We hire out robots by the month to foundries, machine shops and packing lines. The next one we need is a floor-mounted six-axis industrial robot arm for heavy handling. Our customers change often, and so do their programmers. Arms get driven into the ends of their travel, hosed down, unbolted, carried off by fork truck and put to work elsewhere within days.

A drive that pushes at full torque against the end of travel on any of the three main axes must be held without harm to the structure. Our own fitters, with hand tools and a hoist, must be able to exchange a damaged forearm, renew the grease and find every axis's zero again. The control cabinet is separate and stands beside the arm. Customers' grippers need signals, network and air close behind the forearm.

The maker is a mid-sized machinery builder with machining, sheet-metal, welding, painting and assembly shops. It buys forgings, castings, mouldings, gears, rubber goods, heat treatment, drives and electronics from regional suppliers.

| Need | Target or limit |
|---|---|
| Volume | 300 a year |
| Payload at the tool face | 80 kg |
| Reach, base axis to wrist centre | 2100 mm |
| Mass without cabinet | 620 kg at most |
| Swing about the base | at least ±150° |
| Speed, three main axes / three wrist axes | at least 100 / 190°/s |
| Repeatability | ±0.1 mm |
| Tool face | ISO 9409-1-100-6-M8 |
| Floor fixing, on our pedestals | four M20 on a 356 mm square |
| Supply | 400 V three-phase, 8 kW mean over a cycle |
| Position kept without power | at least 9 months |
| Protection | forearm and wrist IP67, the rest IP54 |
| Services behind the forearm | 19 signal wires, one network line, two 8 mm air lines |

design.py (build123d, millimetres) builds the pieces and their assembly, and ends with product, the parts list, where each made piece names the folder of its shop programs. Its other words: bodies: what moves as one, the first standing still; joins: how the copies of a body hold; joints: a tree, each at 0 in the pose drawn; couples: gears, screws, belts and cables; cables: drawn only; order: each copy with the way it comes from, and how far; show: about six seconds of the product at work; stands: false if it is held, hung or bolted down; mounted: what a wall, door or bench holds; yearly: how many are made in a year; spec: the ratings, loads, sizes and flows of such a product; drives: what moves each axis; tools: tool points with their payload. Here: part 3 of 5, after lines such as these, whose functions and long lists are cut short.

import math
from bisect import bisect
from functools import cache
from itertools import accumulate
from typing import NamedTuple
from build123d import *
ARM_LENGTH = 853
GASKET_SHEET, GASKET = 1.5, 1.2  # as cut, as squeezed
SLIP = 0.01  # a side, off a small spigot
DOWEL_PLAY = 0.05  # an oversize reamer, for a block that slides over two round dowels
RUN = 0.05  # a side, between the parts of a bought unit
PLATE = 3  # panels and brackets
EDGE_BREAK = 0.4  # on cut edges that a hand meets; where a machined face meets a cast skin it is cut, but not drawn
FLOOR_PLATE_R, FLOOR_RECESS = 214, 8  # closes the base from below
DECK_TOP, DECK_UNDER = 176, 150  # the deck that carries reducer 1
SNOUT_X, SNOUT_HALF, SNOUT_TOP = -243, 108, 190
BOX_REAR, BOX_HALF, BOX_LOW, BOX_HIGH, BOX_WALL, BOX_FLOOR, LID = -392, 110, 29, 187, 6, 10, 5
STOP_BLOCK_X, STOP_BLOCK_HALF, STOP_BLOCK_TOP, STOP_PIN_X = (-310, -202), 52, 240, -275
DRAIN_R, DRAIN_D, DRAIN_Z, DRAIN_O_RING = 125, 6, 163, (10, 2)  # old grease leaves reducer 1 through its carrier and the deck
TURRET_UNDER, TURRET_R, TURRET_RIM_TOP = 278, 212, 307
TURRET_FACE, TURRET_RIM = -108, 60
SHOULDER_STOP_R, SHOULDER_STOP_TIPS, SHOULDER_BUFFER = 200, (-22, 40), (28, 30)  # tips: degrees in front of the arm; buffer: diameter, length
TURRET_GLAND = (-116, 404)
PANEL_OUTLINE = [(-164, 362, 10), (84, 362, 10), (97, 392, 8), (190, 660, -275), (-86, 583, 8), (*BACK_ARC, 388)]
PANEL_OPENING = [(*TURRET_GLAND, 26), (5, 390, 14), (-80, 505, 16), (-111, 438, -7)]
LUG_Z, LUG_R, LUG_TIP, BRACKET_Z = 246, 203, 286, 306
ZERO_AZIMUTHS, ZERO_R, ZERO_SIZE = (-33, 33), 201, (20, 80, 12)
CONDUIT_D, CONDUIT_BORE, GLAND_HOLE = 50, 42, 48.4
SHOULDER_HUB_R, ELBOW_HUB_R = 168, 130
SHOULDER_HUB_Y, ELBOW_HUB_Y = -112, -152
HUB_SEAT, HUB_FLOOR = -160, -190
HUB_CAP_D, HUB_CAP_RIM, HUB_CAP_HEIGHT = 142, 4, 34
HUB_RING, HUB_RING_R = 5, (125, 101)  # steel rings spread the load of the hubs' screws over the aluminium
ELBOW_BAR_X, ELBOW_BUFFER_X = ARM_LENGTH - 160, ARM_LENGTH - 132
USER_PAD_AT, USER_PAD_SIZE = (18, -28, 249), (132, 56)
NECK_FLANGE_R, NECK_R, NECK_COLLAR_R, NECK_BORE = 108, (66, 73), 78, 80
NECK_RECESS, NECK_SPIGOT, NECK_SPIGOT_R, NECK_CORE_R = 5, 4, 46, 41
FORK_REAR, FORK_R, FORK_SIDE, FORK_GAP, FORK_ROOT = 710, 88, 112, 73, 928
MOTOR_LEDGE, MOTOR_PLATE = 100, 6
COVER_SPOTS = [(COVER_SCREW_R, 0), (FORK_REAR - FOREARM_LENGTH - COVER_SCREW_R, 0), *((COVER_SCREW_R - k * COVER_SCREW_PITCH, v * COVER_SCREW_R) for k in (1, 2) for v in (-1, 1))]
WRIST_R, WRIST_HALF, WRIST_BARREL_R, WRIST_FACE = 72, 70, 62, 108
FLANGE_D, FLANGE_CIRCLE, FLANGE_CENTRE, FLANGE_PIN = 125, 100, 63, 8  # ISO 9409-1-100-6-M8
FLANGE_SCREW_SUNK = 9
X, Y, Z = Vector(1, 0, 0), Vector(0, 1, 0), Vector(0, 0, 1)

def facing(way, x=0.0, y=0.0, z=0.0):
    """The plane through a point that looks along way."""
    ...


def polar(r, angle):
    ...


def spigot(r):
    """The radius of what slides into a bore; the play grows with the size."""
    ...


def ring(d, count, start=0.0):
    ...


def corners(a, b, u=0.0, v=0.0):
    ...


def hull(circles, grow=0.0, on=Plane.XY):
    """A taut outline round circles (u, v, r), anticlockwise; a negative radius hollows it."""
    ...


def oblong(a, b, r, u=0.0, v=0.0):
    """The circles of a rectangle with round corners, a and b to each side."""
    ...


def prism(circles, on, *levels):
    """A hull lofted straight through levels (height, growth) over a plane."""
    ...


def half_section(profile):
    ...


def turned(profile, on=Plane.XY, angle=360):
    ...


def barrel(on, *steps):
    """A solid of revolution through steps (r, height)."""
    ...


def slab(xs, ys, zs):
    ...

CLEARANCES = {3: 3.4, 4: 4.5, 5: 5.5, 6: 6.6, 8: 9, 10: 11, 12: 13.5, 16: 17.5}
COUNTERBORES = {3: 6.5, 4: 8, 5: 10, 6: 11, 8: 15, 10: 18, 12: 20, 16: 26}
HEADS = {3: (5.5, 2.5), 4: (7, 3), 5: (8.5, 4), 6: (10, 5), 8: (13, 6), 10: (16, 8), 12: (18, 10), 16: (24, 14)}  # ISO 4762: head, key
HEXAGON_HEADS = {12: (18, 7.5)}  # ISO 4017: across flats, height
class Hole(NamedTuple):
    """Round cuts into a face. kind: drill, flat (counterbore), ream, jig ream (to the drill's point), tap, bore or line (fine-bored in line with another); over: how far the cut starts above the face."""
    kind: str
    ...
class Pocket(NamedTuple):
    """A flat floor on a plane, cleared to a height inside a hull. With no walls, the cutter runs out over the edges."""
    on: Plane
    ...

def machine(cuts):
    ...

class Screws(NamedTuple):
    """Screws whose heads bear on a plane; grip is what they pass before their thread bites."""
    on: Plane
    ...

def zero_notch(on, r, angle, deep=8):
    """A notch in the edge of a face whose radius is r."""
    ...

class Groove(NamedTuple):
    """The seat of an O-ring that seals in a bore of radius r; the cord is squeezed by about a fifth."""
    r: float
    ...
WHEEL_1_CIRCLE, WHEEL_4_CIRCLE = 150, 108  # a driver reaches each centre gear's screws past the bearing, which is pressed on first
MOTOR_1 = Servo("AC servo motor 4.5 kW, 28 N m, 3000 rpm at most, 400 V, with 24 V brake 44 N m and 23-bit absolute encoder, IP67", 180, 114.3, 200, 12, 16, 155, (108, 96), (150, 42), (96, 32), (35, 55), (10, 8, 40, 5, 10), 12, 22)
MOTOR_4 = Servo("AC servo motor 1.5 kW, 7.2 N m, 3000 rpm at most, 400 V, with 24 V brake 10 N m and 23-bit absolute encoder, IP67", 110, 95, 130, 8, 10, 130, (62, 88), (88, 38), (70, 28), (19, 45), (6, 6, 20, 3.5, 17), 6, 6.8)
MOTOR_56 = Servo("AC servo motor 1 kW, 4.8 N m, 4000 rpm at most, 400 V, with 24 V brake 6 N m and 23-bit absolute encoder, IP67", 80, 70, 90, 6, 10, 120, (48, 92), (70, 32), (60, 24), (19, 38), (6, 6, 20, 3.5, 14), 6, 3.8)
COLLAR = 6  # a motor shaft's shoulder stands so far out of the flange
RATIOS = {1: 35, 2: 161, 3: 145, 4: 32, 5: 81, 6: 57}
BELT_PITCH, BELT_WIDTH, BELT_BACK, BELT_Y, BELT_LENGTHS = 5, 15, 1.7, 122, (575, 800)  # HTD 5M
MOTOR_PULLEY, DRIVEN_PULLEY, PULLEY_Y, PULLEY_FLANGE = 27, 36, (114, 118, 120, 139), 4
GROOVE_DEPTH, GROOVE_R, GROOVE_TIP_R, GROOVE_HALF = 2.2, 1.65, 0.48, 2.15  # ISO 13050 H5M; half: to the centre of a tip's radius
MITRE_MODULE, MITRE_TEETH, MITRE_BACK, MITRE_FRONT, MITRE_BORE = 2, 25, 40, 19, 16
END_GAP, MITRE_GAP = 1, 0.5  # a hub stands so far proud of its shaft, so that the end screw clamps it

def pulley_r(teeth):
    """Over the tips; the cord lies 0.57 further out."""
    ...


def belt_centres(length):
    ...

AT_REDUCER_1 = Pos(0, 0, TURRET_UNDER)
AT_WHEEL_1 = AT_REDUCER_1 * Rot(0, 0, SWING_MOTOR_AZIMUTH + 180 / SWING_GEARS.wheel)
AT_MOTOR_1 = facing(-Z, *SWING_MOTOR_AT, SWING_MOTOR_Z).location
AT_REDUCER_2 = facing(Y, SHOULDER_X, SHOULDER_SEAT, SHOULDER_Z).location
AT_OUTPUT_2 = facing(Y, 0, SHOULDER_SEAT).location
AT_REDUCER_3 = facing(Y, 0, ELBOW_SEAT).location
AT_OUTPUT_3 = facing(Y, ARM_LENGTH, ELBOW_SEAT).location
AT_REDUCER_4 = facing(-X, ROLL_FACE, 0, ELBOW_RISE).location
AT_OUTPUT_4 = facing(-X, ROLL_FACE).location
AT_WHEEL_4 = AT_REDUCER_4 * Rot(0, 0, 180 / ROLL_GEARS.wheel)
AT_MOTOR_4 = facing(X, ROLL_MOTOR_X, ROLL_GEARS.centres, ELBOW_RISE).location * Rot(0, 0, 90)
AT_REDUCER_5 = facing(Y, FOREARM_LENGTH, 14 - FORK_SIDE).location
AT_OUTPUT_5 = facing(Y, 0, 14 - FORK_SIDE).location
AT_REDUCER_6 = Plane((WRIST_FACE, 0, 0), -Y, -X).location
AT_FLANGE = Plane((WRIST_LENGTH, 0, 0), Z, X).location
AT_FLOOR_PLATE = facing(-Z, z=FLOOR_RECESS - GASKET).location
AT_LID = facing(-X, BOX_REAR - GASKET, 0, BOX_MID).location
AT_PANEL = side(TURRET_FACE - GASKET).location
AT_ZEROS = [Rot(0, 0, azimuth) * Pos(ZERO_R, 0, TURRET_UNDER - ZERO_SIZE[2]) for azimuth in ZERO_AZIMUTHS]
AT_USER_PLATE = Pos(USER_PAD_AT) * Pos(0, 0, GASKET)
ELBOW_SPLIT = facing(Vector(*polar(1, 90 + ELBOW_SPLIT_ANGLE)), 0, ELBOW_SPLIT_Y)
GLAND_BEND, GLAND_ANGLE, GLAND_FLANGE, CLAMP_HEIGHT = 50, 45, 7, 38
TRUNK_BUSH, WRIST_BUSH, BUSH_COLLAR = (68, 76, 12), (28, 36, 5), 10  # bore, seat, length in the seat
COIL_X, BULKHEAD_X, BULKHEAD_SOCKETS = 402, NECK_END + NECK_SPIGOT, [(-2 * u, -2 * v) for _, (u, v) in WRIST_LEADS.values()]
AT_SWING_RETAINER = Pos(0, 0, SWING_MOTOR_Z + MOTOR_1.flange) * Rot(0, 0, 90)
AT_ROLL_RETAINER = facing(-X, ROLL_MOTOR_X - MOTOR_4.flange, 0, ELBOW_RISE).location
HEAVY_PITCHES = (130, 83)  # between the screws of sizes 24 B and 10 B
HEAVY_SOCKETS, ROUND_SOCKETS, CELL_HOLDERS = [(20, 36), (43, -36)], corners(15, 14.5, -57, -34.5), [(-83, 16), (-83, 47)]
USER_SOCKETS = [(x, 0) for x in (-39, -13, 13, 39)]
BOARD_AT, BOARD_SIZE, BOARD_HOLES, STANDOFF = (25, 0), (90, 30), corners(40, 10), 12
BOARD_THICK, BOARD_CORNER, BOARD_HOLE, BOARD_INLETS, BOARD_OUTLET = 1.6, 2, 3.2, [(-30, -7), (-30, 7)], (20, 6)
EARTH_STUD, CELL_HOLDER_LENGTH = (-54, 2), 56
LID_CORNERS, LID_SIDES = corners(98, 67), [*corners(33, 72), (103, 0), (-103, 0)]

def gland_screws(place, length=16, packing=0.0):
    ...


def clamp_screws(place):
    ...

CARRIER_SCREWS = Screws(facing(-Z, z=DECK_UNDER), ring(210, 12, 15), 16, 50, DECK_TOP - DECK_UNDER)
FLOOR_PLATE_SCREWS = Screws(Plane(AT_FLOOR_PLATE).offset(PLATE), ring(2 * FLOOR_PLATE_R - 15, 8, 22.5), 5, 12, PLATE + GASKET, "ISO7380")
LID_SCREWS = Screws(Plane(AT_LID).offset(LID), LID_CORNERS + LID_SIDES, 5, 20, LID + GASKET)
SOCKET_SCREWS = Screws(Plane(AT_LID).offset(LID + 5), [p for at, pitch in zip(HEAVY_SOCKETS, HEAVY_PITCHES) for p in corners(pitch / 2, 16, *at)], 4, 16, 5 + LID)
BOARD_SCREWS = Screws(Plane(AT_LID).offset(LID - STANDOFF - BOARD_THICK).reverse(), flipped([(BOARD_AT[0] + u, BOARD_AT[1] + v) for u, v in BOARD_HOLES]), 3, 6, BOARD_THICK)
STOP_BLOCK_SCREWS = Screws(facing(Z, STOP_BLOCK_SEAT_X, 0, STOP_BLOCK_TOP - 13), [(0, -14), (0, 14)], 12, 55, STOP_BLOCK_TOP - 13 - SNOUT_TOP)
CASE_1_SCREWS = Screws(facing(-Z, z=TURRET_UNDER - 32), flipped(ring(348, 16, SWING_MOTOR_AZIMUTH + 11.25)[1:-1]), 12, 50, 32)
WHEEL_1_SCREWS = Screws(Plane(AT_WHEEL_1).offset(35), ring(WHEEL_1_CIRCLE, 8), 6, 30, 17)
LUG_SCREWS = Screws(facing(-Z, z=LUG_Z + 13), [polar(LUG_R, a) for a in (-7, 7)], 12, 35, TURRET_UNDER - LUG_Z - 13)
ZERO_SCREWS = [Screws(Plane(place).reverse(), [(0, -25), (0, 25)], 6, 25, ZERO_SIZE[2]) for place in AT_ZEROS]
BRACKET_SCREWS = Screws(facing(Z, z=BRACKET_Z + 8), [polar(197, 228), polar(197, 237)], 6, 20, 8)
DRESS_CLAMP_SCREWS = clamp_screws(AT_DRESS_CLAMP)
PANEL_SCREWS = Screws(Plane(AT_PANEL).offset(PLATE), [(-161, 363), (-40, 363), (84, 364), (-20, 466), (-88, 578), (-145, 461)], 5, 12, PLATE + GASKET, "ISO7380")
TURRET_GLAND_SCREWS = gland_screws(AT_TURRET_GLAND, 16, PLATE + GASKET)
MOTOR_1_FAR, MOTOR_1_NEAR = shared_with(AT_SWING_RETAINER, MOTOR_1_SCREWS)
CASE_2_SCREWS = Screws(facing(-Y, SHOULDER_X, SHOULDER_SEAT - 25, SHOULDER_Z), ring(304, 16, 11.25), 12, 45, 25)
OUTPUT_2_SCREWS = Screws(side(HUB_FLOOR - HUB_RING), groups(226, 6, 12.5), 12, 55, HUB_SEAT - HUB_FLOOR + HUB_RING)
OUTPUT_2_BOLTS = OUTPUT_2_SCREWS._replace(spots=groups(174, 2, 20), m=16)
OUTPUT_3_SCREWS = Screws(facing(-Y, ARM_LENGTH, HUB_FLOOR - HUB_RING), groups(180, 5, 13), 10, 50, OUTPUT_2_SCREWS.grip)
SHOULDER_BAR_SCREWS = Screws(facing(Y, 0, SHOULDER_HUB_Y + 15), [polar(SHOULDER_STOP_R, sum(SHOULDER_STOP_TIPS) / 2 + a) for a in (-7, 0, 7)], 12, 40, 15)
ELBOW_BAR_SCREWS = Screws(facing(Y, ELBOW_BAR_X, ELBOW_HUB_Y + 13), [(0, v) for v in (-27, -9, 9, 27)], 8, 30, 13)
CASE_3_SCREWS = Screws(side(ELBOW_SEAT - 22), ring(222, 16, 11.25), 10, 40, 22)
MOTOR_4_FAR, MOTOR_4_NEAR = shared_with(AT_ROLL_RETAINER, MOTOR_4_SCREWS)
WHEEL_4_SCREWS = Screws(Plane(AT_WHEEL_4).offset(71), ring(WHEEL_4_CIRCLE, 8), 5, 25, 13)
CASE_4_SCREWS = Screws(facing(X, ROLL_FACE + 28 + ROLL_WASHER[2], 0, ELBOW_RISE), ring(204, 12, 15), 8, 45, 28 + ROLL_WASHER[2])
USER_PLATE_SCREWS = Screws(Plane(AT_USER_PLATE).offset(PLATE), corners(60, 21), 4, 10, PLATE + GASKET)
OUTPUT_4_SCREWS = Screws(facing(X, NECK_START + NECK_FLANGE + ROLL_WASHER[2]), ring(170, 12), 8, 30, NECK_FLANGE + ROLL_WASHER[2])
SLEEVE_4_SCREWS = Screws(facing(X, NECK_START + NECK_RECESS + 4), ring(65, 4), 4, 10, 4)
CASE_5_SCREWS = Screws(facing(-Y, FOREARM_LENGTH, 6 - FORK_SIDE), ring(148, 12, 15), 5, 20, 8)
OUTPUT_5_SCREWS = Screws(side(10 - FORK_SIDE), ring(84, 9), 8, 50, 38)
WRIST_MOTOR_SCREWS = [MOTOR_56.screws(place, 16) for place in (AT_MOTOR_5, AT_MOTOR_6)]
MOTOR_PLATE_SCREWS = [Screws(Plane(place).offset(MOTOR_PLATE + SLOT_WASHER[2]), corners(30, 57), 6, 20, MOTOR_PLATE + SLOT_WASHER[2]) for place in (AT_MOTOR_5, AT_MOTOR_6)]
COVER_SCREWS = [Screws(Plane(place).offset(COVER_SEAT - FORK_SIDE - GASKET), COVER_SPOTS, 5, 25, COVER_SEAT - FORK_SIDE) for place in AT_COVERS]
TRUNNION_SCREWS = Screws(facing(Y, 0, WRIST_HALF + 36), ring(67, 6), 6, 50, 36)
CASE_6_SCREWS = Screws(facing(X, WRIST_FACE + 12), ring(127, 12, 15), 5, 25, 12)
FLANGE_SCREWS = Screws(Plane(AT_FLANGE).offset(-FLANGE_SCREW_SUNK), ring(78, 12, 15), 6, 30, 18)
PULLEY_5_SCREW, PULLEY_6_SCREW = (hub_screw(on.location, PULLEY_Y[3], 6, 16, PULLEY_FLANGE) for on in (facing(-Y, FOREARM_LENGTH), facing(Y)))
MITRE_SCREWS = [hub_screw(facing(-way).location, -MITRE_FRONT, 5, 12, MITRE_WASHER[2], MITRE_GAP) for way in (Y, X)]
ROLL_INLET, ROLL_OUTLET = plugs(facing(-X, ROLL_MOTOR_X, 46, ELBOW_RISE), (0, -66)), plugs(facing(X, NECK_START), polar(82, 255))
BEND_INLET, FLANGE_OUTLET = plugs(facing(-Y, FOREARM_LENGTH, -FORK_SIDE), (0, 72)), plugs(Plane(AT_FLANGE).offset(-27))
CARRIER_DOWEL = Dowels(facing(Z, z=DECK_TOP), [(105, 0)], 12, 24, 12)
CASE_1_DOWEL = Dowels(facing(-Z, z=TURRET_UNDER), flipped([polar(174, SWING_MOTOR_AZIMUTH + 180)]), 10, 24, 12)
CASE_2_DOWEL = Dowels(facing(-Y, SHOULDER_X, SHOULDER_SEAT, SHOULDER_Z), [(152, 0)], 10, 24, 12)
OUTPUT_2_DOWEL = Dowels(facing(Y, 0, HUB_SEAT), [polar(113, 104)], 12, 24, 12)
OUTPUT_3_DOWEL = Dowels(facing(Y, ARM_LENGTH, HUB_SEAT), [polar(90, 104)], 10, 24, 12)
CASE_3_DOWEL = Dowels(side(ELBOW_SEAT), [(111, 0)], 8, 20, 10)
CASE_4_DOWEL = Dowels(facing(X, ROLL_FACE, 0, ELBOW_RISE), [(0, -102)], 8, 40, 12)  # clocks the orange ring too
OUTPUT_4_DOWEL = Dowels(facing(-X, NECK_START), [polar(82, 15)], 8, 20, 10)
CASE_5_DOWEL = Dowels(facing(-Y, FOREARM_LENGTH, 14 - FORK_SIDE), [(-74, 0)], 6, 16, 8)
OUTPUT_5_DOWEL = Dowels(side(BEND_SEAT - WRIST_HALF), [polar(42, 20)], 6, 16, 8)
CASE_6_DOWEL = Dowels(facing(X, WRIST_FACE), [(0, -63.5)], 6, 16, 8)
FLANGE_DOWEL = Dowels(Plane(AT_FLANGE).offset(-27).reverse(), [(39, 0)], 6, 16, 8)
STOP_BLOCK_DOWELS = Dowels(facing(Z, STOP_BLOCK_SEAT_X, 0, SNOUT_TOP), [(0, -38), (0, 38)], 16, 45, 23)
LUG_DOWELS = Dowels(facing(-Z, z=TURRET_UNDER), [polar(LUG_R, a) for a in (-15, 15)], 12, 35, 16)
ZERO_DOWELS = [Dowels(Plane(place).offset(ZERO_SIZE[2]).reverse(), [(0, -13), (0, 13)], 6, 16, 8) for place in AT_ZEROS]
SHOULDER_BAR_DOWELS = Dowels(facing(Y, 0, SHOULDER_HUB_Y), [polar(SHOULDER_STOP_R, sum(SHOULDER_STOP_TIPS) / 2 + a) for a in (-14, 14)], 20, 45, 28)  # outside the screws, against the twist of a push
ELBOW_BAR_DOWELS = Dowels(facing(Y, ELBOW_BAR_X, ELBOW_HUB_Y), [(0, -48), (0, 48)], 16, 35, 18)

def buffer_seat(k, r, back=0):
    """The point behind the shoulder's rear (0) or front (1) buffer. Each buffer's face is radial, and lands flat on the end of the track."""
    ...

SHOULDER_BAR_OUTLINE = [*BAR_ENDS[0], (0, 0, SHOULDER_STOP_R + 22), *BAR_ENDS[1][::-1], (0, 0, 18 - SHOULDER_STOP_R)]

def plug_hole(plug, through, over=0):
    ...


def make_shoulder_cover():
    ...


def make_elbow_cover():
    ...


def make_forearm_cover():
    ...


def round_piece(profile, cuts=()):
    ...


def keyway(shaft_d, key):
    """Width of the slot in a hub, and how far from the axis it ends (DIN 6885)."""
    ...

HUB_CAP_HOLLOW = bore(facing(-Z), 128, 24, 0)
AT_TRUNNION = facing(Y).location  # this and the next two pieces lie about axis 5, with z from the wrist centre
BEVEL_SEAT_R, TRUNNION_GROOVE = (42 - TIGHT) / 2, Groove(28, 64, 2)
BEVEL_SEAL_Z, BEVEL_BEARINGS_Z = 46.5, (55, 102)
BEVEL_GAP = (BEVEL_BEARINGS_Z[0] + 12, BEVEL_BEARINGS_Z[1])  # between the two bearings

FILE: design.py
TRUNNION = [(BEVEL_SEAT_R, 46, 0.5), (TRUNNION_GROOVE.land, 46, 1), *TRUNNION_GROOVE.profile, (TRUNNION_GROOVE.land, WRIST_HALF), (38.5, WRIST_HALF), (40.01, WRIST_HALF + 5),
            (40.01, 98), (43, 98), (43, PULLEY_Y[0], 0.5), (BEVEL_SEAT_R, PULLEY_Y[0], 0.5), (BEVEL_SEAT_R, BEVEL_GAP[1]), (18, BEVEL_GAP[1]), (18, BEVEL_GAP[0]), (BEVEL_SEAT_R, BEVEL_GAP[0])]
TRUNNION_CUTS = [TRUNNION_SCREWS.within(AT_TRUNNION).sunk(9), TRUNNION_SCREWS.within(AT_TRUNNION).clear()]
BEVEL_SHAFT = [(0, MITRE_FRONT + MITRE_GAP), (MITRE_BORE / 2 - SLIP, MITRE_FRONT + MITRE_GAP, 0.5), (MITRE_BORE / 2 - SLIP, MITRE_BACK), (12.5, MITRE_BACK),
               (12.5, BEVEL_BEARINGS_Z[0] - 2.5), (11.8, BEVEL_BEARINGS_Z[0]), (10, BEVEL_BEARINGS_Z[0]), (10, PULLEY_Y[3] - END_GAP, 0.5), (0, PULLEY_Y[3] - END_GAP)]  # its seal track is hardened and ground, to DIN 3760
BEVEL_SHAFT_TAPS = [MITRE_SCREWS[0].within(AT_TRUNNION).tapped(), PULLEY_6_SCREW.within(AT_TRUNNION).tapped()]
MITRE_KEY, PULLEY_KEY = (5, 5, 14, 3, 23), (6, 6, 20, 3.5, PULLEY_Y[0] + 2)
SPACER = [(10.1, BEVEL_GAP[0], 0.3), (12.5, BEVEL_GAP[0], 0.3), (12.5, BEVEL_GAP[1], 0.3), (10.1, BEVEL_GAP[1], 0.3)]


def key_seat(r, key):
    """The slot for a key in a shaft along z, open toward +x."""
    width, _, length, deep, start = key
    on = Plane((r - deep, 0, start + length / 2), Z, X)
    return Pocket(on, [(s * (length - width) / 2, 0, width / 2) for s in (-1, 1)], deep + 1, True, width - 1)


BEVEL_SHAFT_SEATS = [key_seat(MITRE_BORE / 2, MITRE_KEY), key_seat(10, PULLEY_KEY)]


def make_wrist_trunnion():
    return round_piece(TRUNNION, TRUNNION_CUTS)


def make_bevel_shaft():
    return round_piece(BEVEL_SHAFT, BEVEL_SHAFT_TAPS + BEVEL_SHAFT_SEATS)


def make_bearing_spacer():
    return round_piece(SPACER)


# ISO 9409-1-100-6-M8; z = 0 is the face that the tool sits on
FLANGE = [(16, -27, 0.5), (48, -27), (48, -31, 0.5), (54.5, -31), (54.5, -47, 0.5), (FLANGE_D / 2 - SLIP, -47, 1), (FLANGE_D / 2 - SLIP, 0, 1.5), (FLANGE_CENTRE / 2, 0, 0.5), (FLANGE_CENTRE / 2, -8), (16, -8, 0.5)]
FLANGE_CUTS = [Hole("flat", Plane.XY, FLANGE_SCREWS.spots, COUNTERBORES[FLANGE_SCREWS.m], FLANGE_SCREW_SUNK, lead=EDGE_BREAK), FLANGE_SCREWS.within(AT_FLANGE).clear(),
               Hole("tap", Plane.XY, ring(FLANGE_CIRCLE, 6, 30), 8, 16, lead=EDGE_BREAK), Hole("ream", Plane.XY, [(FLANGE_CIRCLE / 2, 0)], FLANGE_PIN, 10, lead=EDGE_BREAK),
               FLANGE_DOWEL.within(AT_FLANGE).seats(), zero_notch(facing(-Z, z=-47), FLANGE_D / 2, 0)]


def make_tool_flange():
    return round_piece(FLANGE, FLANGE_CUTS)


# ---------------------------------------------------------------- milled blocks: an outline, a height and holes
def block(circles, height, cuts):
    with BuildPart() as part:
        extrude(Face(hull(circles)), height, dir=Z)
        machine(cuts)
    return part.part


def screw_holes(screws, place, over):
    return [screws.within(place).sunk(over), screws.within(place).clear()]


AT_STOP_BLOCK, AT_LUG = Pos(sum(STOP_BLOCK_X) / 2, 0, SNOUT_TOP), facing(-Z, z=TURRET_UNDER).location
AT_SHOULDER_BAR, AT_ELBOW_BAR = facing(Y, 0, SHOULDER_HUB_Y).location, facing(Y, ELBOW_BAR_X, ELBOW_HUB_Y).location
SHOULDER_BAR_HEIGHT, ELBOW_BAR_HEIGHT, ELBOW_BAR_HALF = 28, 22, 92
STOP_BLOCK = oblong((STOP_BLOCK_X[1] - STOP_BLOCK_X[0]) / 2, STOP_BLOCK_HALF, 4), STOP_BLOCK_TOP - SNOUT_TOP, [
    *screw_holes(STOP_BLOCK_SCREWS, AT_STOP_BLOCK, 14), STOP_BLOCK_DOWELS.within(AT_STOP_BLOCK).sockets(DOWEL_PLAY),
    Hole("ream", facing(Z, STOP_PIN_X - sum(STOP_BLOCK_X) / 2, 0, STOP_BLOCK_TOP - SNOUT_TOP), [(0, 0)], 20, 32, lead=0.5)]
LUG_SIDE = [(*polar(LUG_R - 8.5, 18), 4), (*polar(LUG_R + 10, 18), 4), (LUG_R + 31, 30, -14), (LUG_TIP - 4, 10, 4)]  # its foot curves round the reducer
LUG = [*((u, -v, r) for u, v, r in LUG_SIDE), *LUG_SIDE[::-1], (0, 0, 13 - LUG_R)], TURRET_UNDER - LUG_Z, [*screw_holes(LUG_SCREWS, AT_LUG, 14), LUG_DOWELS.within(AT_LUG).sockets(DOWEL_PLAY)]
ZERO_BLOCK = oblong(ZERO_SIZE[0] / 2, ZERO_SIZE[1] / 2, 3), ZERO_SIZE[2], [
    ZERO_SCREWS[0].within(AT_ZEROS[0]).clear(back=True), ZERO_DOWELS[0].within(AT_ZEROS[0]).sockets(DOWEL_PLAY)._replace(depth=ZERO_SIZE[2] + 0.5),
    zero_notch(facing(Z, z=ZERO_SIZE[2]), ZERO_SIZE[0] / 2, 0, ZERO_SIZE[2] + 0.5)]
SHOULDER_BUFFER_HOLES = [Hole("tap", Plane((*buffer_seat(k, SHOULDER_STOP_R), SHOULDER_BUFFER[0] / 2 + 1), polar(1, tip), polar(1, tip + (-90, 90)[k])), [(0, 0)], 8, 13) for k, tip in enumerate(SHOULDER_STOP_TIPS)]
SHOULDER_BAR = SHOULDER_BAR_OUTLINE, SHOULDER_BAR_HEIGHT, [*screw_holes(SHOULDER_BAR_SCREWS, AT_SHOULDER_BAR, 14), SHOULDER_BAR_DOWELS.within(AT_SHOULDER_BAR).sockets(DOWEL_PLAY), *SHOULDER_BUFFER_HOLES]
ELBOW_BUFFER_HOLES = [Hole("tap", facing(Y * s, ELBOW_BUFFER_X - ELBOW_BAR_X, s * ELBOW_BAR_HALF, ELBOW_BAR_HEIGHT / 2), [(0, 0)], 6, 12) for s in (-1, 1)]
ELBOW_BAR_EAR = [(-12, 60, 3), *((ELBOW_BUFFER_X - ELBOW_BAR_X + u, ELBOW_BAR_HALF - 3, 3) for u in (-11, 11))]  # curves round the hub, into the dog's path
ELBOW_BAR = [*((u, -v, r) for u, v, r in ELBOW_BAR_EAR), (ARM_LENGTH - ELBOW_BAR_X, 0, -ELBOW_HUB_R - 13), *ELBOW_BAR_EAR[::-1]], ELBOW_BAR_HEIGHT, [
    *screw_holes(ELBOW_BAR_SCREWS, AT_ELBOW_BAR, 10), ELBOW_BAR_DOWELS.within(AT_ELBOW_BAR).sockets(DOWEL_PLAY)._replace(depth=ELBOW_BAR_HEIGHT + 1, through=True), *ELBOW_BUFFER_HOLES]


def make_stop_block():
    return block(*STOP_BLOCK)


def make_swing_lug():
    return block(*LUG)


def make_zero_block():
    return block(*ZERO_BLOCK)


def make_shoulder_stop_bar():
    return block(*SHOULDER_BAR)


def make_elbow_stop_bar():
    return block(*ELBOW_BAR)

# ---------------------------------------------------------------- sheet: an outline, windows, holes and tapped holes
def sheet(outline, thickness, windows=(), holes=(), taps=()):
    """holes and taps: (spots, diameter)."""
    with BuildPart() as part:
        extrude(Face(hull(outline), [hull(w) for w in windows]), thickness, dir=Z)
        for spots, d in (*holes, *taps):
            with Locations(*spots):
                Cylinder(d / 2, 4 * thickness, mode=Mode.SUBTRACT)
    return part.part


def spots_of(screws, place):
    return [tuple((place.inverse() * Pos(p)).position)[:2] for p in screws.points]


def passing(screws, place):
    return spots_of(screws, place), CLEARANCES[screws.m]


def retainer(place, motor, at_motor, screws, bush):
    """A plate under two of a motor's screws, with a seat for a bush round its origin."""
    u, v, _ = (place.inverse() * at_motor).position
    flat, ear = motor.square / 2 - 1, motor.circle / 2 - motor.waist - 0.5
    low, high = sorted(spots_of(screws, place), key=lambda p: p[1])
    notch = [(u - flat + 5, v + s * (motor.waist * math.sqrt(2) - flat - 2), -6) for s in (-1, 1)]
    return dict(outline=[(0, 0, bush[1] / 2 + 9), (*low, ear), *notch, (*high, ear)], thickness=PLATE, holes=[passing(screws, place), ([(0, 0)], bush[1])])


def rubber_ring(bore_d, outer_d):
    return dict(outline=[(0, 0, outer_d / 2)], thickness=GASKET_SHEET, holes=[([(0, 0)], bore_d)])


SWING_RETAINER, ROLL_RETAINER = retainer(AT_SWING_RETAINER, MOTOR_1, AT_MOTOR_1, MOTOR_1_NEAR, TRUNK_BUSH), retainer(AT_ROLL_RETAINER, MOTOR_4, AT_MOTOR_4, MOTOR_4_NEAR, WRIST_BUSH)
HUB_GASKET = rubber_ring(HUB_CAP_HOLLOW.d, HUB_CAP_D + 8)  # shuts the grease in the reducer's middle
BULKHEAD = dict(outline=[(0, 0, NECK_SPIGOT_R - 0.2)], thickness=PLATE, holes=[(BULKHEAD_SOCKETS, 16.4)])  # seals the fork, and lets the forearm be unplugged
BULKHEAD_GASKET = rubber_ring(NECK_BORE - 4, 2 * NECK_SPIGOT_R - 1)
AT_HUB_RINGS = [facing(-Y, x, HUB_FLOOR).location for x in (0, ARM_LENGTH)]
SHOULDER_RING, ELBOW_RING = (dict(outline=[(0, 0, r)], thickness=HUB_RING, holes=[([(0, 0)], HUB_CAP_D + 1), *(passing(screws, place) for screws in sets)])
                             for r, place, sets in zip(HUB_RING_R, AT_HUB_RINGS, ((OUTPUT_2_SCREWS, OUTPUT_2_BOLTS), (OUTPUT_3_SCREWS,))))
LID_OUTLINE = oblong(BOX_HALF, (BOX_HIGH - BOX_LOW) / 2, 18)
STANDOFF_SPOTS = spots_of(BOARD_SCREWS, AT_LID)
CONNECTOR_PLATE = dict(outline=LID_OUTLINE, thickness=LID, windows=[oblong(pitch / 2 - 8.5, 17.5, 3, *at) for at, pitch in zip(HEAVY_SOCKETS, HEAVY_PITCHES)],
                       holes=[passing(LID_SCREWS, AT_LID), (ROUND_SOCKETS, 16.4), (CELL_HOLDERS, 20.4), (STANDOFF_SPOTS, 4.2), ([EARTH_STUD], 5), (SOCKET_SCREWS.spots, 5.4)])
TURRET_PANEL = dict(outline=PANEL_OUTLINE, thickness=PLATE, holes=[passing(PANEL_SCREWS, AT_PANEL), passing(TURRET_GLAND_SCREWS, AT_PANEL), ([TURRET_GLAND], GLAND_HOLE)])
USER_PLATE = dict(outline=oblong(USER_PAD_SIZE[0] / 2, USER_PAD_SIZE[1] / 2, 6), thickness=PLATE, holes=[passing(USER_PLATE_SCREWS, AT_USER_PLATE), (USER_SOCKETS, 16.4)])
AT_BRACKET = Pos(0, 0, BRACKET_Z)
DRESS_BRACKET = dict(outline=[(-250, -143, 8), (-212, -174, 8), (*BRACKET_SCREWS.spots[1], 11), (*BRACKET_SCREWS.spots[0], 11), (-178, -127, -8), (-200, -96, 8), (-250, -112, 8)], thickness=8,
                     holes=[passing(BRACKET_SCREWS, AT_BRACKET)], taps=[(spots_of(DRESS_CLAMP_SCREWS, AT_BRACKET), 5)])
MOTOR_PLATE_SHEET = dict(outline=oblong(45, 65, 8), thickness=MOTOR_PLATE, windows=[[(u + s * 3, v, 3.3) for s in (-1, 1)] for u, v in MOTOR_PLATE_SCREWS[0].spots],  # slots tension the belt
                         holes=[([(0, 0)], MOTOR_56.pilot + 0.3)], taps=[(WRIST_MOTOR_SCREWS[0].spots, 6)])
FLOOR_PLATE = dict(outline=[(0, 0, FLOOR_PLATE_R)], thickness=PLATE, holes=[passing(FLOOR_PLATE_SCREWS, AT_FLOOR_PLATE)])
FLOOR_GASKET = dict(FLOOR_PLATE, thickness=GASKET_SHEET, windows=[[(0, 0, FLOOR_PLATE_R - 15)]])
BOX_GASKET = dict(outline=oblong(104, 75, 16), thickness=GASKET_SHEET, windows=[oblong(76, 42, 18, 0, 15)], holes=[(corners(87, 40), 9)])
LID_GASKET_QUARTER = [(LID_SIDES[4][0], 0, -7), (103, 14, 1), (103, 52, 1), (*LID_CORNERS[0], -9), (83, 72, 1), (47, 72, 1), (*LID_SIDES[0], -7), (19, 72, 1)]  # its window goes round the screws
LID_GASKET = dict(outline=LID_OUTLINE, thickness=GASKET_SHEET, holes=[passing(LID_SCREWS, AT_LID)],
                  windows=[[(s * u, s * v, r) for s in (1, -1) for u, v, r in (*LID_GASKET_QUARTER, *((-u, v, r) for u, v, r in LID_GASKET_QUARTER[:0:-1]))]])
PANEL_GASKET = dict(outline=PANEL_OUTLINE, thickness=GASKET_SHEET, windows=[PANEL_OPENING], holes=[passing(PANEL_SCREWS, AT_PANEL), passing(TURRET_GLAND_SCREWS, AT_PANEL)])
USER_GASKET = dict(outline=USER_PLATE["outline"], thickness=GASKET_SHEET, windows=[oblong(53, 15, 9)], holes=[passing(USER_PLATE_SCREWS, AT_USER_PLATE)])


def make_floor_plate():
    return sheet(**FLOOR_PLATE)


def make_floor_gasket():
    return sheet(**FLOOR_GASKET)


def make_connector_plate():
    return sheet(**CONNECTOR_PLATE)


def make_turret_panel():
    return sheet(**TURRET_PANEL)


def make_user_plate():
    return sheet(**USER_PLATE)


def make_dress_bracket():
    return sheet(**DRESS_BRACKET)


def make_motor_plate():
    return sheet(**MOTOR_PLATE_SHEET)


def make_swing_retainer():
    return sheet(**SWING_RETAINER)


def make_roll_retainer():
    return sheet(**ROLL_RETAINER)


def make_hub_gasket():
    return sheet(**HUB_GASKET)


def make_forearm_bulkhead():
    return sheet(**BULKHEAD)


def make_bulkhead_gasket():
    return sheet(**BULKHEAD_GASKET)


def make_shoulder_hub_ring():
    return sheet(**SHOULDER_RING)


def make_elbow_hub_ring():
    return sheet(**ELBOW_RING)


def make_box_gasket():
    return sheet(**BOX_GASKET)


def make_connector_plate_gasket():
    return sheet(**LID_GASKET)


def make_panel_gasket():
    return sheet(**PANEL_GASKET)


def make_user_plate_gasket():
    return sheet(**USER_GASKET)


def rim_gasket(cover, on):
    """A gasket with the shape of a cover's machined rim."""
    rim = max((f for f in cover.faces().filter_by(GeomType.PLANE) if abs(on.to_local_coords(f.center()).Z) < 0.01), key=lambda f: f.area)
    with BuildPart() as part:
        extrude(on.to_local_coords(rim), GASKET_SHEET, dir=Z)
    return part.part


def make_forearm_gasket():
    return rim_gasket(make_forearm_cover(), Plane.XY)


def make_elbow_gasket():
    return rim_gasket(make_elbow_cover(), ELBOW_SPLIT.offset(GASKET))


def make_shoulder_gasket():
    return rim_gasket(make_shoulder_cover(), facing(Y, 0, TURRET_RIM + GASKET))


def pulley_flange(teeth):
    with BuildPart() as part:
        with BuildSketch():
            Circle(round(pulley_r(teeth) + 3))
            Circle(CLEARANCES[6] / 2, mode=Mode.SUBTRACT)
        extrude(amount=PULLEY_FLANGE)
    return part.part


def make_motor_pulley_flange():
    return pulley_flange(MOTOR_PULLEY)


def make_driven_pulley_flange():
    return pulley_flange(DRIVEN_PULLEY)


def make_battery_board():
    return sheet(oblong(BOARD_SIZE[0] / 2, BOARD_SIZE[1] / 2, BOARD_CORNER), BOARD_THICK, holes=[(BOARD_HOLES, BOARD_HOLE)])


# ---------------------------------------------------------------- bought: screws and small parts
@cache
def make_screw(m, length, head="ISO4762"):
    d, key = HEADS[m]
    top = [(d / 2, 0.9 * m), (d / 2 - 0.1 * m, m), (0, m)] if head == "ISO4762" else [(0.95 * m, 0.4), (0.86 * m, 0.22 * m), (0.38 * m, 0.55 * m), (0, 0.55 * m)]
    with BuildPart() as part:
        revolve(half_section([(0, -length), (m / 2, -length, 0.6), (m / 2, 0), (top[0][0], 0), *top]), Axis.Z)
        with BuildSketch(Plane.XY.offset(top[-1][1])):
            RegularPolygon((key if head == "ISO4762" else key - 1) / 2, 6, major_radius=False)
        extrude(amount=-top[-1][1] * 0.55, mode=Mode.SUBTRACT)
    return part.part


def make_hexagon_bolt(m, length):
    flats, height = HEXAGON_HEADS[m]
    with BuildPart() as part:
        revolve(half_section([(0, -length), (m / 2, -length, 0.6), (m / 2, 0), (flats / 2 + 2, 0, 2), (flats / 2 + 2, height, 2), (0, height)]), Axis.Z)
        with BuildSketch():
            RegularPolygon(flats / 2, 6, major_radius=False)
        extrude(amount=length, both=True, mode=Mode.INTERSECT)
    return part.part


@cache
def make_dowel(d, length):
    return round_piece([(0, 0), (d / 2, 0, 0.1 * d), (d / 2, length, 0.1 * d), (0, length)])


@cache
def make_diamond_pin(d, length, sunk):
    """A round shank, and a head that bears only on two lands along y, so that it doesn't fight a spigot that lies along x."""
    with BuildPart() as part:
        add(barrel(Plane.XY, (d / 2 + 0.01, 0, 0.1 * d), (d / 2 + 0.01, sunk), (d / 2 - 0.02, sunk), (d / 2 - 0.02, length, 0.1 * d)))
        with BuildSketch(Plane.XY.offset(sunk)):
            Circle(d)
            Polygon((0.36 * d, 0), (0, 0.6 * d), (-0.36 * d, 0), (0, -0.6 * d), align=None, mode=Mode.SUBTRACT)
        extrude(amount=length, mode=Mode.SUBTRACT)
    return part.part


@cache
def make_grease_plug():
    """DIN 908, M10 x 1."""
    with BuildPart() as part:
        revolve(half_section([(0, -8), (5, -8, 0.6), (5, 0), (7, 0), (7, 3, 0.4), (0, 3)]), Axis.Z)
        with BuildSketch(Plane.XY.offset(3)):
            RegularPolygon(2.5, 6, major_radius=False)
        extrude(amount=-5, mode=Mode.SUBTRACT)
    return part.part


@cache
def make_ring(bore_d, outer_d, width, edge=0.0):
    """Washers, standoffs and sleeves."""
    return round_piece([(d / 2, z, edge) if edge else (d / 2, z) for d, z in ((bore_d, 0), (outer_d, 0), (outer_d, width), (bore_d, width))])


@cache
def make_nut(m, flats, height):
    with BuildPart() as part:
        with BuildSketch():
            RegularPolygon(flats / 2, 6, major_radius=False, rotation=30)
            Circle(m / 2, mode=Mode.SUBTRACT)
        extrude(amount=height)
    return part.part


@cache
def make_clinch_nut():
    return round_piece([(2, -0.9), (2.7, -0.9), (2.7, 0), (3.95, 0), (3.95, 2), (2, 2)])


def make_earth_stud():
    return round_piece([(0, 0), (2.5, 0), (2.5, 16, 0.6), (0, 16)])


@cache
def make_key(width, height, length):
    """DIN 6885 A, along z, with its underside on x = 0."""
    with BuildPart() as part:
        with BuildSketch(Plane((0, 0, length / 2), Z, X)):
            SlotOverall(length, width)
        extrude(amount=height)
    return part.part


def keyed(r, key):
    return Pos(r - key[3], 0, key[4]) * make_key(*key[:3])


@cache
def make_o_ring(bore_d, cord):
    with BuildPart() as part:
        Torus((bore_d + cord) / 2, cord / 2)
    return part.part


def stepped(r, out, z0, z1, z2, z3):
    return [(r, z0), (r, z1), (out, z1), (out, z2), (r, z2), (r, z3)]


def running(profile):
    """The bore that runs round the outside of a part; the profile rises."""
    steps = [RUN * ((b[0] < a[0]) - (b[0] > a[0])) if a[1] == b[1] else 0 for a, b in zip(profile, profile[1:])]
    return [(p[0] + RUN, p[1] + before + after) for p, before, after in zip(profile, [0, *steps], [*steps, 0])][::-1]


class Bearing(NamedTuple):
    name: str
    bore_d: float
    split_d: float
    outer_d: float
    width: float

    @property
    def race(self):
        return stepped(self.split_d / 2, (self.split_d + self.outer_d) / 4, 0, self.width / 4, self.width * 3 / 4, self.width)

    @property
    def inner(self):
        return round_piece([(self.bore_d / 2, 0, 0.3), *self.race, (self.bore_d / 2, self.width, 0.3)])

    @property
    def outer(self):
        return round_piece([(self.outer_d / 2, 0, 0.3), (self.outer_d / 2, self.width, 0.3), *running(self.race)])


BEARING_1, BEARING_4 = Bearing("deep groove ball bearing 6820, 100 x 125 x 13", 100, 107, 125, 13), Bearing("deep groove ball bearing 6813, 65 x 85 x 10", 65, 71, 85, 10)
BEARING_5, BEARING_6 = Bearing("deep groove ball bearing 6816-2RS, 80 x 100 x 10", 80, 86.5, 100, 10), Bearing("deep groove ball bearing 6004-2RS, 20 x 42 x 12", 20, 27, 42, 12)
SEAL_1, SEAL_4, SEAL_5, SEAL_6 = (80, 100, 10), (50, 68, 8), (80, 100, 10), (25, 42, 7)
WRIST_SEAL_Y = FORK_GAP + 3  # the wrist's seal opens toward the wet outside, with its lip behind the trunnion's lead-in


def make_lip_seal(bore_d, outer_d, width):
    """DIN 3760, open toward z = 0; the lip is drawn into its shaft."""
    r, out = bore_d / 2, outer_d / 2
    return round_piece([(out + 0.1, 0), (out + 0.1, width, 0.6), (r + 0.8, width), (r + 0.8, width / 2), (r - 0.3, 2), (r + 1.2, 1), (r + 2.6, 1), (r + 2.6, width - 2), (out - 1.6, width - 2), (out - 1.6, 0)])


@cache
def make_buffer():
    return round_piece([(0, -10), (3, -10, 0.6), (3, 0), (9, 0), (9, 12, 2), (0, 12)])


@cache
def make_shoulder_buffer():
    """Round, so that it clears the arm and the track wherever its stud comes tight"""
    d, long = SHOULDER_BUFFER
    return round_piece([(0, -11), (4, -11, 0.6), (4, 0), (d / 2, 0), (d / 2, long, 2), (0, long)])


# ---------------------------------------------------------------- bought: motors
def motor_groove(motor):
    return Groove(motor.pilot / 2, 2.9, 1.5)


@cache
def make_stator(motor):
    neck, gap = motor.shaft[0] / 2 + 3 + RUN, motor.rotor[0] / 2 + 0.8
    with BuildPart() as part:
        with BuildSketch():
            RectangleRounded(motor.square, motor.square, motor.m)
            with Locations(*ring(motor.circle, 4, 45)):
                Circle(CLEARANCES[motor.m] / 2, mode=Mode.SUBTRACT)
        extrude(amount=-motor.flange)
        with BuildSketch():
            Rectangle(motor.square - 2, motor.square - 2)
            Rectangle(2 * motor.waist, 2 * motor.waist, rotation=45, mode=Mode.INTERSECT)
        extrude(amount=-motor.body)
        add(barrel(Plane.XY, (motor.pilot / 2 - SLIP, 0), *(motor_groove(motor).profile if motor.pilot > 90 else []), (motor.pilot / 2 - SLIP, COLLAR - 0.5, 0.5)))
        low, high = (-(motor.body + s * motor.rotor[1]) / 2 - s * RUN for s in (1, -1))
        add(barrel(Plane.XY, (neck, -motor.body), (neck, low), (gap, low), (gap, high), (neck, high), (neck, COLLAR)), mode=Mode.SUBTRACT)
    return part.part


def shaft_tap(motor):
    return Hole("tap", facing(Z, z=motor.shaft[1]), [(0, 0)], motor.end_screw, 2 * motor.end_screw + 4)


@cache
def make_rotor(motor):
    r, neck, drum = motor.shaft[0] / 2 - 0.005, motor.shaft[0] / 2 + 3, motor.rotor[0] / 2
    low, high = (-(motor.body + s * motor.rotor[1]) / 2 for s in (1, -1))
    disc, tail = -motor.body - motor.brake[1] / 2, -motor.body - motor.brake[1] - motor.encoder[1] / 2
    steps = [(5, tail), (5, disc - 6), (motor.brake[0] / 2 - 10, disc - 6), (motor.brake[0] / 2 - 10, disc), (neck, disc), (neck, low), (drum, low), (drum, high), (neck, high), (neck, COLLAR), (r, COLLAR), (r, motor.shaft[1], 0.5)]
    return round_piece([(0, tail), *steps, (0, motor.shaft[1])], [shaft_tap(motor), key_seat(motor.shaft[0] / 2, motor.key)])


def angled_socket(mouth, r):
    return barrel(facing(X, *mouth), (r, 0, 1), (r, 12), (r - 1.5, 12), (r - 1.5, 2 * r + 12, 2))


@cache
def make_brake(motor):
    """Springs hold the disc on the rotor until the coil is fed. It carries the power socket."""
    (d, long), neck = motor.brake, motor.shaft[0] / 2 + 3 + RUN
    top, disc = -motor.body, -motor.body - long / 2
    with BuildPart() as part:
        revolve(half_section([(6, top - long), (d / 2, top - long, 2), (d / 2, top), (neck, top), (neck, disc + RUN), (d / 2 - 9, disc + RUN), (d / 2 - 9, disc - 6 - RUN), (6, disc - 6 - RUN)]), Axis.Z)
        add(angled_socket(*motor.sockets[0]))
    return part.part


@cache
def make_encoder(motor):
    (d, long), top = motor.encoder, -motor.body - motor.brake[1]
    with BuildPart() as part:
        revolve(half_section([(0, top - long), (d / 2, top - long, 3), (d / 2, top), (5.5, top), (5.5, top - long / 2 - 1), (0, top - long / 2 - 1)]), Axis.Z)
        add(angled_socket(*motor.sockets[1]))
    return part.part


# ---------------------------------------------------------------- bought: reducers
class Reducer(NamedTuple):
    """Half sections of the pin ring, the output carrier and the input, with their holes."""
    name: str
    kilos: tuple
    groove: Groove
    case: list
    output: list
    input: list
    case_holes: list
    output_holes: list
    input_holes: list


def cycloidal(axis, size, torque, kilos, groove, case, race, output, shaft, *holes):
    """race: the main bearings' faces, which case and output share."""
    return Reducer(f"cycloidal reducer, {size}, ratio {RATIOS[axis]}, {torque} N m rated, with main bearings and seal", kilos, groove, [*case, *running(race)], [*output[0], *race, *output[1]], shaft, *holes)


GROOVES = {1: Groove(160, 5, 2.5), 2: Groove(142, 9, 2.5), 3: Groove(101, 7, 2.5), 4: Groove(91, 7, 2.5), 5: Groove(66.5, 14, 2), 6: Groove(50, 7, 2)}
GEAR_SEAT_1_R, GEAR_SEAT_4_R = WHEEL_1_CIRCLE / 2 + 8, WHEEL_4_CIRCLE / 2 + 7
GEAR_SEAT_1, GEAR_SEAT_4 = stepped(GEAR_SEAT_1_R, GEAR_SEAT_1_R + 4, -6, -4, 4, 9), stepped(GEAR_SEAT_4_R, GEAR_SEAT_4_R + 4, 35, 37, 42, 47)
FRONT_COVER_SCREW = COVER_SCREWS[0]._replace(spots=COVER_SPOTS[:1])
REDUCER_1 = cycloidal(
    1, "hollow, size 260", 2550, (16, 27.2, 1.8), GROOVES[1], [(160, -96, 1), (160, -46), (187, -46, 1), (187, 0, 1), (spigot(160), 0), *GROOVES[1].profile, (spigot(160), 9, 1)], stepped(135.5, 146, -96, -84, -12, 9),
    ([(40.1, -6 - RUN), (40.1, -114, 0.5), (48 - SLIP, -114, 1), (48 - SLIP, -102), (135.5, -102, 1)], [*running(GEAR_SEAT_1)[:-1], (GEAR_SEAT_1_R + RUN, -6 - RUN)]),
    [(41, -6), *GEAR_SEAT_1, (GEAR_SEAT_1_R, 18, 0.5), (44 - SLIP, 18), (44 - SLIP, 21, 0.5), (41, 21)],
    [*screw_holes(CASE_1_SCREWS, AT_REDUCER_1, 15), CASE_1_DOWEL.within(AT_REDUCER_1).sockets()],
    [CARRIER_SCREWS.within(AT_REDUCER_1).tapped(), CARRIER_DOWEL.within(AT_REDUCER_1).sockets(), Hole("drill", facing(-Z, 0, DRAIN_R, DECK_TOP - TURRET_UNDER), [(0, 0)], DRAIN_D, 30)], [WHEEL_1_SCREWS.within(AT_WHEEL_1).tapped()])
REDUCER_2 = cycloidal(
    2, "size 500", 4900, (10.5, 45.5, 1), GROOVES[2], [(142, -70, 1), (142, -25), (162.5, -25, 1), (162.5, 0, 1), (spigot(142), 0), *GROOVES[2].profile, (spigot(142), 18, 1), (139, 18), (139, 50, 1)], stepped(126, 133, -70, -58, 38, 50),
    ([(26, -90, 1), (spigot(130), -90, 1), (spigot(130), -71), (126, -71)], [(126, 56, 1), (26, 56, 1)]),
    [(6.75, -50), (17, -50, 1), (17, 24), (25, 30), (25, 89, 1), (17.51, 89, 0.5), (17.51, 39), (6.75, 39)],
    [CASE_2_SCREWS.within(AT_REDUCER_2).clear(), CASE_2_DOWEL.within(AT_REDUCER_2).sockets()],
    [*(screws.within(AT_OUTPUT_2).tapped() for screws in (OUTPUT_2_SCREWS, OUTPUT_2_BOLTS)), OUTPUT_2_DOWEL.within(AT_OUTPUT_2).sockets()], [Pocket(facing(Z, z=39), oblong(6, 5, 0.2, 14.8), 51)])
REDUCER_3 = cycloidal(
    3, "size 175", 1750, (4.6, 17, 0.4), GROOVES[3], [(100, -32, 1), (100, -22), (119, -22, 1), (119, 0, 1), (spigot(101), 0), *GROOVES[3].profile, (spigot(101), 14, 1), (97, 14), (97, 48, 1)], stepped(88, 92, -32, -24, 38, 48),
    ([(19, -48, 1), (spigot(102), -48, 1), (spigot(102), -33), (88, -33)], [(88, 53, 1), (19, 53, 1)]),
    [(4.5, -18), (12, -18, 1), (12, 14), (18, 20), (18, 76, 1), (11.01, 76, 0.5), (11.01, 26), (4.5, 26)],
    [CASE_3_SCREWS.within(AT_REDUCER_3).clear(), CASE_3_DOWEL.within(AT_REDUCER_3).sockets()],
    [OUTPUT_3_SCREWS.within(AT_OUTPUT_3).tapped(), OUTPUT_3_DOWEL.within(AT_OUTPUT_3).sockets()], [Pocket(facing(Z, z=26), oblong(4, 3, 0.2, 9.8), 51)])
REDUCER_4 = cycloidal(
    4, "hollow, size 50", 490, (4, 9.7, 0.9), GROOVES[4], [(91, -24, 0.5), (91, -20), (111, -20, 1), (111, 0, 0.5), (spigot(91), 0), *GROOVES[4].profile, (spigot(91), 15, 1), (87, 15), (87, 42, 1)], stepped(76, 81, -24, -16, 34, 42),
    ([(25.05, 35 - RUN), (25.05, -52, 0.5), (spigot(72), -52, 0.5), (spigot(72), -47), (91, -47, 1), (91, -25), (76, -25)], [(76, 47), *running(GEAR_SEAT_4)[:-1], (GEAR_SEAT_4_R + RUN, 35 - RUN)]),
    [(25.6, 35), *GEAR_SEAT_4, (GEAR_SEAT_4_R, 58, 0.5), (28 - SLIP, 58), (28 - SLIP, 61, 0.5), (25.6, 61)],
    [CASE_4_SCREWS.within(AT_REDUCER_4).clear(), CASE_4_DOWEL.within(AT_REDUCER_4).sockets()],
    [*(screws.within(AT_OUTPUT_4).tapped() for screws in (OUTPUT_4_SCREWS, SLEEVE_4_SCREWS)), OUTPUT_4_DOWEL.within(AT_OUTPUT_4).sockets(), *plug_hole(ROLL_OUTLET.within(AT_OUTPUT_4), 22)], [WHEEL_4_SCREWS.within(AT_WHEEL_4).tapped()])
INPUT_5, INPUT_6 = stepped(13, 16, -13, -6, 14, 20), stepped(12, 15, -14, -8, 30, 40)
REDUCER_5 = cycloidal(
    5, "size 42", 400, (1.5, 3.3, 0.24), GROOVES[5], [(81, -14, 0.5), (81, 0, 0.5), (spigot(66.5), 0), *GROOVES[5].profile, (spigot(66.5), 23, 1)], stepped(56, 60, -14, -8, 17, 23),
    ([*running(INPUT_5)[1:], (13 + RUN, -14)], [(56, 24), (52 - SLIP, 24), (52 - SLIP, 34, 1), (0, 34), (0, 20 + RUN), (13 + RUN, 20 + RUN)]),
    [(0, -40), (9.995, -40, 0.5), (9.995, -16), (13, -16), *INPUT_5, (0, 20)],
    [*screw_holes(CASE_5_SCREWS, AT_REDUCER_5, 7), FRONT_COVER_SCREW.within(AT_REDUCER_5).tapped(15), CASE_5_DOWEL.within(AT_REDUCER_5).sockets(), *plug_hole(BEND_INLET.within(AT_REDUCER_5), 9)],
    [*screw_holes(OUTPUT_5_SCREWS, AT_OUTPUT_5, 11), OUTPUT_5_DOWEL.within(AT_OUTPUT_5).sockets(), Hole("drill", facing(Z, z=34), [(0, 0)], DRAIN_D, 14)],
    [PULLEY_5_SCREW.within(AT_REDUCER_5).tapped(), key_seat(10, (*PULLEY_KEY[:4], -38))])
REDUCER_6 = cycloidal(
    6, "size 25", 245, (1.4, 2.05, 0.35), GROOVES[6], [(53, -34, 0.5), (53, -12), (70, -12, 1), (70, 0, 0.5), (50 - SLIP, 0), *GROOVES[6].profile, (50 - SLIP, 15, 1), (46, 15), (46, 36, 1)], [(45, -34), (45, -22), *stepped(37, 41, -22, -14, 28, 36)],
    ([(0, -14 - RUN), (0, -40), (48 - SLIP, -40, 0.5), (48 - SLIP, -35), (45, -35)], [(37, 40), *running(INPUT_6)[:-1], (12 + RUN, -14 - RUN)]),
    [(0, -14), *INPUT_6, (12, WRIST_FACE - MITRE_BACK), (MITRE_BORE / 2 - SLIP, WRIST_FACE - MITRE_BACK), (MITRE_BORE / 2 - SLIP, 88.5, 0.5), (0, 88.5)],
    [CASE_6_SCREWS.within(AT_REDUCER_6).clear(), CASE_6_DOWEL.within(AT_REDUCER_6).sockets()._replace(depth=13, through=True)],
    [FLANGE_SCREWS.within(AT_REDUCER_6).tapped(), FLANGE_DOWEL.within(AT_REDUCER_6).sockets(), *plug_hole(FLANGE_OUTLET.within(AT_REDUCER_6), 26)],
    [MITRE_SCREWS[1].within(AT_REDUCER_6).tapped(), key_seat(MITRE_BORE / 2, (*MITRE_KEY[:4], WRIST_FACE - MITRE_KEY[4] - MITRE_KEY[2]))])


def make_reducer_case(reducer):
    return round_piece(reducer.case, reducer.case_holes)


def make_reducer_output(reducer):
    return round_piece(reducer.output, reducer.output_holes)


def make_reducer_input(reducer):
    return round_piece(reducer.input, reducer.input_holes)


# ---------------------------------------------------------------- bought: wrist gearing
@cache
def make_mitre_gear():
    """Straight teeth on a cone of 45 degrees, whose apex is the origin; a tooth stands on +x."""
    m, cone = MITRE_MODULE, MITRE_MODULE * MITRE_TEETH / 2 * math.sqrt(2)
    at = lambda along, up: ((along + up * along / cone) / math.sqrt(2), (along - up * along / cone) / math.sqrt(2))
    inner, back = cone - 9, at(cone, -1.6 * m)
    with BuildPart() as part:
        revolve(half_section([(MITRE_BORE / 2, MITRE_FRONT), (at(inner, -0.4 * m)[0], MITRE_FRONT), at(inner, m), at(cone, m), back, (18, back[1] + 2), (18, MITRE_BACK, 1), (MITRE_BORE / 2, MITRE_BACK, 0.5)]), Axis.Z)
        flank = [(0.37 * m, -1.25 * m), (0.56 * m, -0.5 * m), (0.82 * m, 0), (1.04 * m, 0.5 * m), (1.5 * m, 1.3 * m)]
        sections = [[(r, s * w * along / cone, z) for s in (1, -1) for w, up in flank[::s] for r, z in [at(along, up)]] for along in (inner - 4, cone + 1)]
        with PolarLocations(0, MITRE_TEETH, 180 / MITRE_TEETH):
            add(Solid.make_loft([Wire.make_polygon(points) for points in sections], ruled=True), mode=Mode.SUBTRACT)
        width, end = keyway(MITRE_BORE, MITRE_KEY)
        add(slab((0, end), (-width / 2, width / 2), (0, 50)), mode=Mode.SUBTRACT)
    return part.part


def pulley(teeth, bore_d, hub_r, start, slot, flare=0):
    """HTD 5M, with one flange of its own; z counts from the middle of the forearm. flare: how far the hub widens behind its end face."""
    r, rim = pulley_r(teeth), round(pulley_r(teeth) + 3)
    tip = math.sqrt((r - GROOVE_TIP_R) ** 2 - GROOVE_HALF ** 2)
    flank = [(tip, GROOVE_HALF, -GROOVE_TIP_R), (r + 0.3, GROOVE_HALF + 0.25, 0.1)]
    groove = Face(hull([(r - GROOVE_DEPTH + GROOVE_R, 0, GROOVE_R), *((u, -v, c) for u, v, c in flank), *flank[::-1]], on=Plane.XY.offset(PULLEY_Y[2])))
    with BuildPart() as part:
        revolve(half_section([(bore_d / 2, start, 0.5), (hub_r, start), (hub_r + flare, PULLEY_Y[1]), (rim, PULLEY_Y[1]), (rim, PULLEY_Y[2]), (r, PULLEY_Y[2]), (r, PULLEY_Y[3]), (bore_d / 2, PULLEY_Y[3], 0.5)]), Axis.Z)
        with PolarLocations(0, teeth):
            add(Solid.extrude(groove, Z * (PULLEY_Y[3] - PULLEY_Y[2])), mode=Mode.SUBTRACT)
        add(slab((0, slot[1]), (-slot[0] / 2, slot[0] / 2), (0, 200)), mode=Mode.SUBTRACT)
    return part.part


def make_motor_pulley():
    return pulley(MOTOR_PULLEY, 19.02, 14.5, MOTOR_LEDGE + COLLAR, keyway(19, MOTOR_56.key))


def make_driven_pulley():
    return pulley(DRIVEN_PULLEY, 20.02, 13.4, PULLEY_Y[0], keyway(20, PULLEY_KEY), flare=5)  # bears on an inner ring only, and widens over the keyway

def make_belt(length):
    """From the driven pulley at the origin back along -x; the teeth aren't drawn"""
    wheels = [(0, 0, pulley_r(DRIVEN_PULLEY)), (-belt_centres(length), 0, pulley_r(MOTOR_PULLEY))]
    with BuildPart() as part:
        extrude(Face(hull(wheels, BELT_BACK), [hull(wheels)]), BELT_WIDTH, dir=Z)
    return part.part


# ---------------------------------------------------------------- bought: conduit fittings, sockets, battery
GLAND_SOCKET = 24
GLAND_TURN = Plane((GLAND_BEND - polar(GLAND_BEND, GLAND_ANGLE)[0], 0, GLAND_FLANGE + polar(GLAND_BEND, GLAND_ANGLE)[1]), (polar(1, -GLAND_ANGLE)[0], 0, polar(1, -GLAND_ANGLE)[1]), (polar(1, GLAND_ANGLE)[1], 0, polar(1, GLAND_ANGLE)[0]))


@cache
def make_conduit_elbow():
    r, inside = CONDUIT_D / 2, CONDUIT_BORE / 2
    with BuildPart() as part:
        revolve(half_section([(inside, -6, 1.5), (GLAND_HOLE / 2 - 0.2, -6, 0.5), (GLAND_HOLE / 2 - 0.2, 0), (40, 0), (40, GLAND_FLANGE, 1), (inside, GLAND_FLANGE)]), Axis.Z)
        with BuildSketch(Plane.XY.offset(GLAND_FLANGE)):
            Circle(r + 1)
            Circle(inside, mode=Mode.SUBTRACT)
        revolve(axis=Axis((GLAND_BEND, 0, GLAND_FLANGE), Y), revolution_arc=GLAND_ANGLE)
        add(turned([(inside, 0), (r + 1, 0), (r + 3, 4), (r + 3, GLAND_SOCKET, 1), (r + 0.2, GLAND_SOCKET), (r + 0.2, 6), (inside, 6)], GLAND_TURN))
        machine([gland_screws(Pos()).clear()])
    return part.part


@cache
def make_conduit_clamp():
    """The conduit runs along x."""
    with BuildPart() as part:
        with BuildSketch(Plane.YZ):
            Rectangle(92, 12, align=(Align.CENTER, Align.MIN))
            Rectangle(44, CLAMP_HEIGHT, align=(Align.CENTER, Align.MIN))
            with Locations((0, CLAMP_HEIGHT)):
                Circle(CONDUIT_D / 2 + 6)
                Circle(CONDUIT_D / 2 + 0.2, mode=Mode.SUBTRACT)
        extrude(amount=9, both=True)
        machine([clamp_screws(Pos()).clear()])
    return part.part


@cache
def make_bush(bore_d, seat_d, length):
    """Split along one side; a tie round its collar draws the foam lining, which isn't drawn, onto the leads"""
    r = seat_d / 2
    return round_piece([(bore_d / 2, -length), (r + 0.2, -length, 1), (r + 0.2, 0), (r + 5, 0), (r + 5, 3), (r, 3), (r, BUSH_COLLAR, 1), (bore_d / 2, BUSH_COLLAR)])


def make_heavy_socket(pitch):
    """A bulkhead housing of series B with its insert, on the plate's outer face; the plug's levers lock on its four pegs."""
    with BuildPart() as part:
        add(prism(oblong(pitch / 2 + 5, 21.5, 4), Plane.XY, (0, 0), (5, 0)))
        add(prism(oblong(pitch / 2 - 5, 20, 5), Plane.XY, (5, 0), (24, -1)))
        add(prism(oblong(pitch / 2 - 9.5, 17, 2), Plane.XY, (-14, 0), (0, 0)))
        add([barrel(facing(Y, s * (pitch / 2 - 18), 0, 16), (3.5, -28.5, 1), (3.5, 28.5, 1)) for s in (-1, 1)])
        add(prism(oblong(pitch / 2 - 8.5, 17, 3), Plane.XY, (12, 0), (25, 0)), mode=Mode.SUBTRACT)
        machine([Screws(Plane.XY.offset(5), corners(pitch / 2, 16), 4, 8, 5).clear()])
    return part.part


@cache
def make_round_socket():
    """M16 x 1.5 through the plate; the air couplings have the same outside."""
    return round_piece([(0, -14), (8, -14, 0.6), (8, 0), (10.5, 0), (10.5, 4, 0.8), (8, 4), (8, 12, 0.8), (5.5, 12), (5.5, 2), (0, 2)])
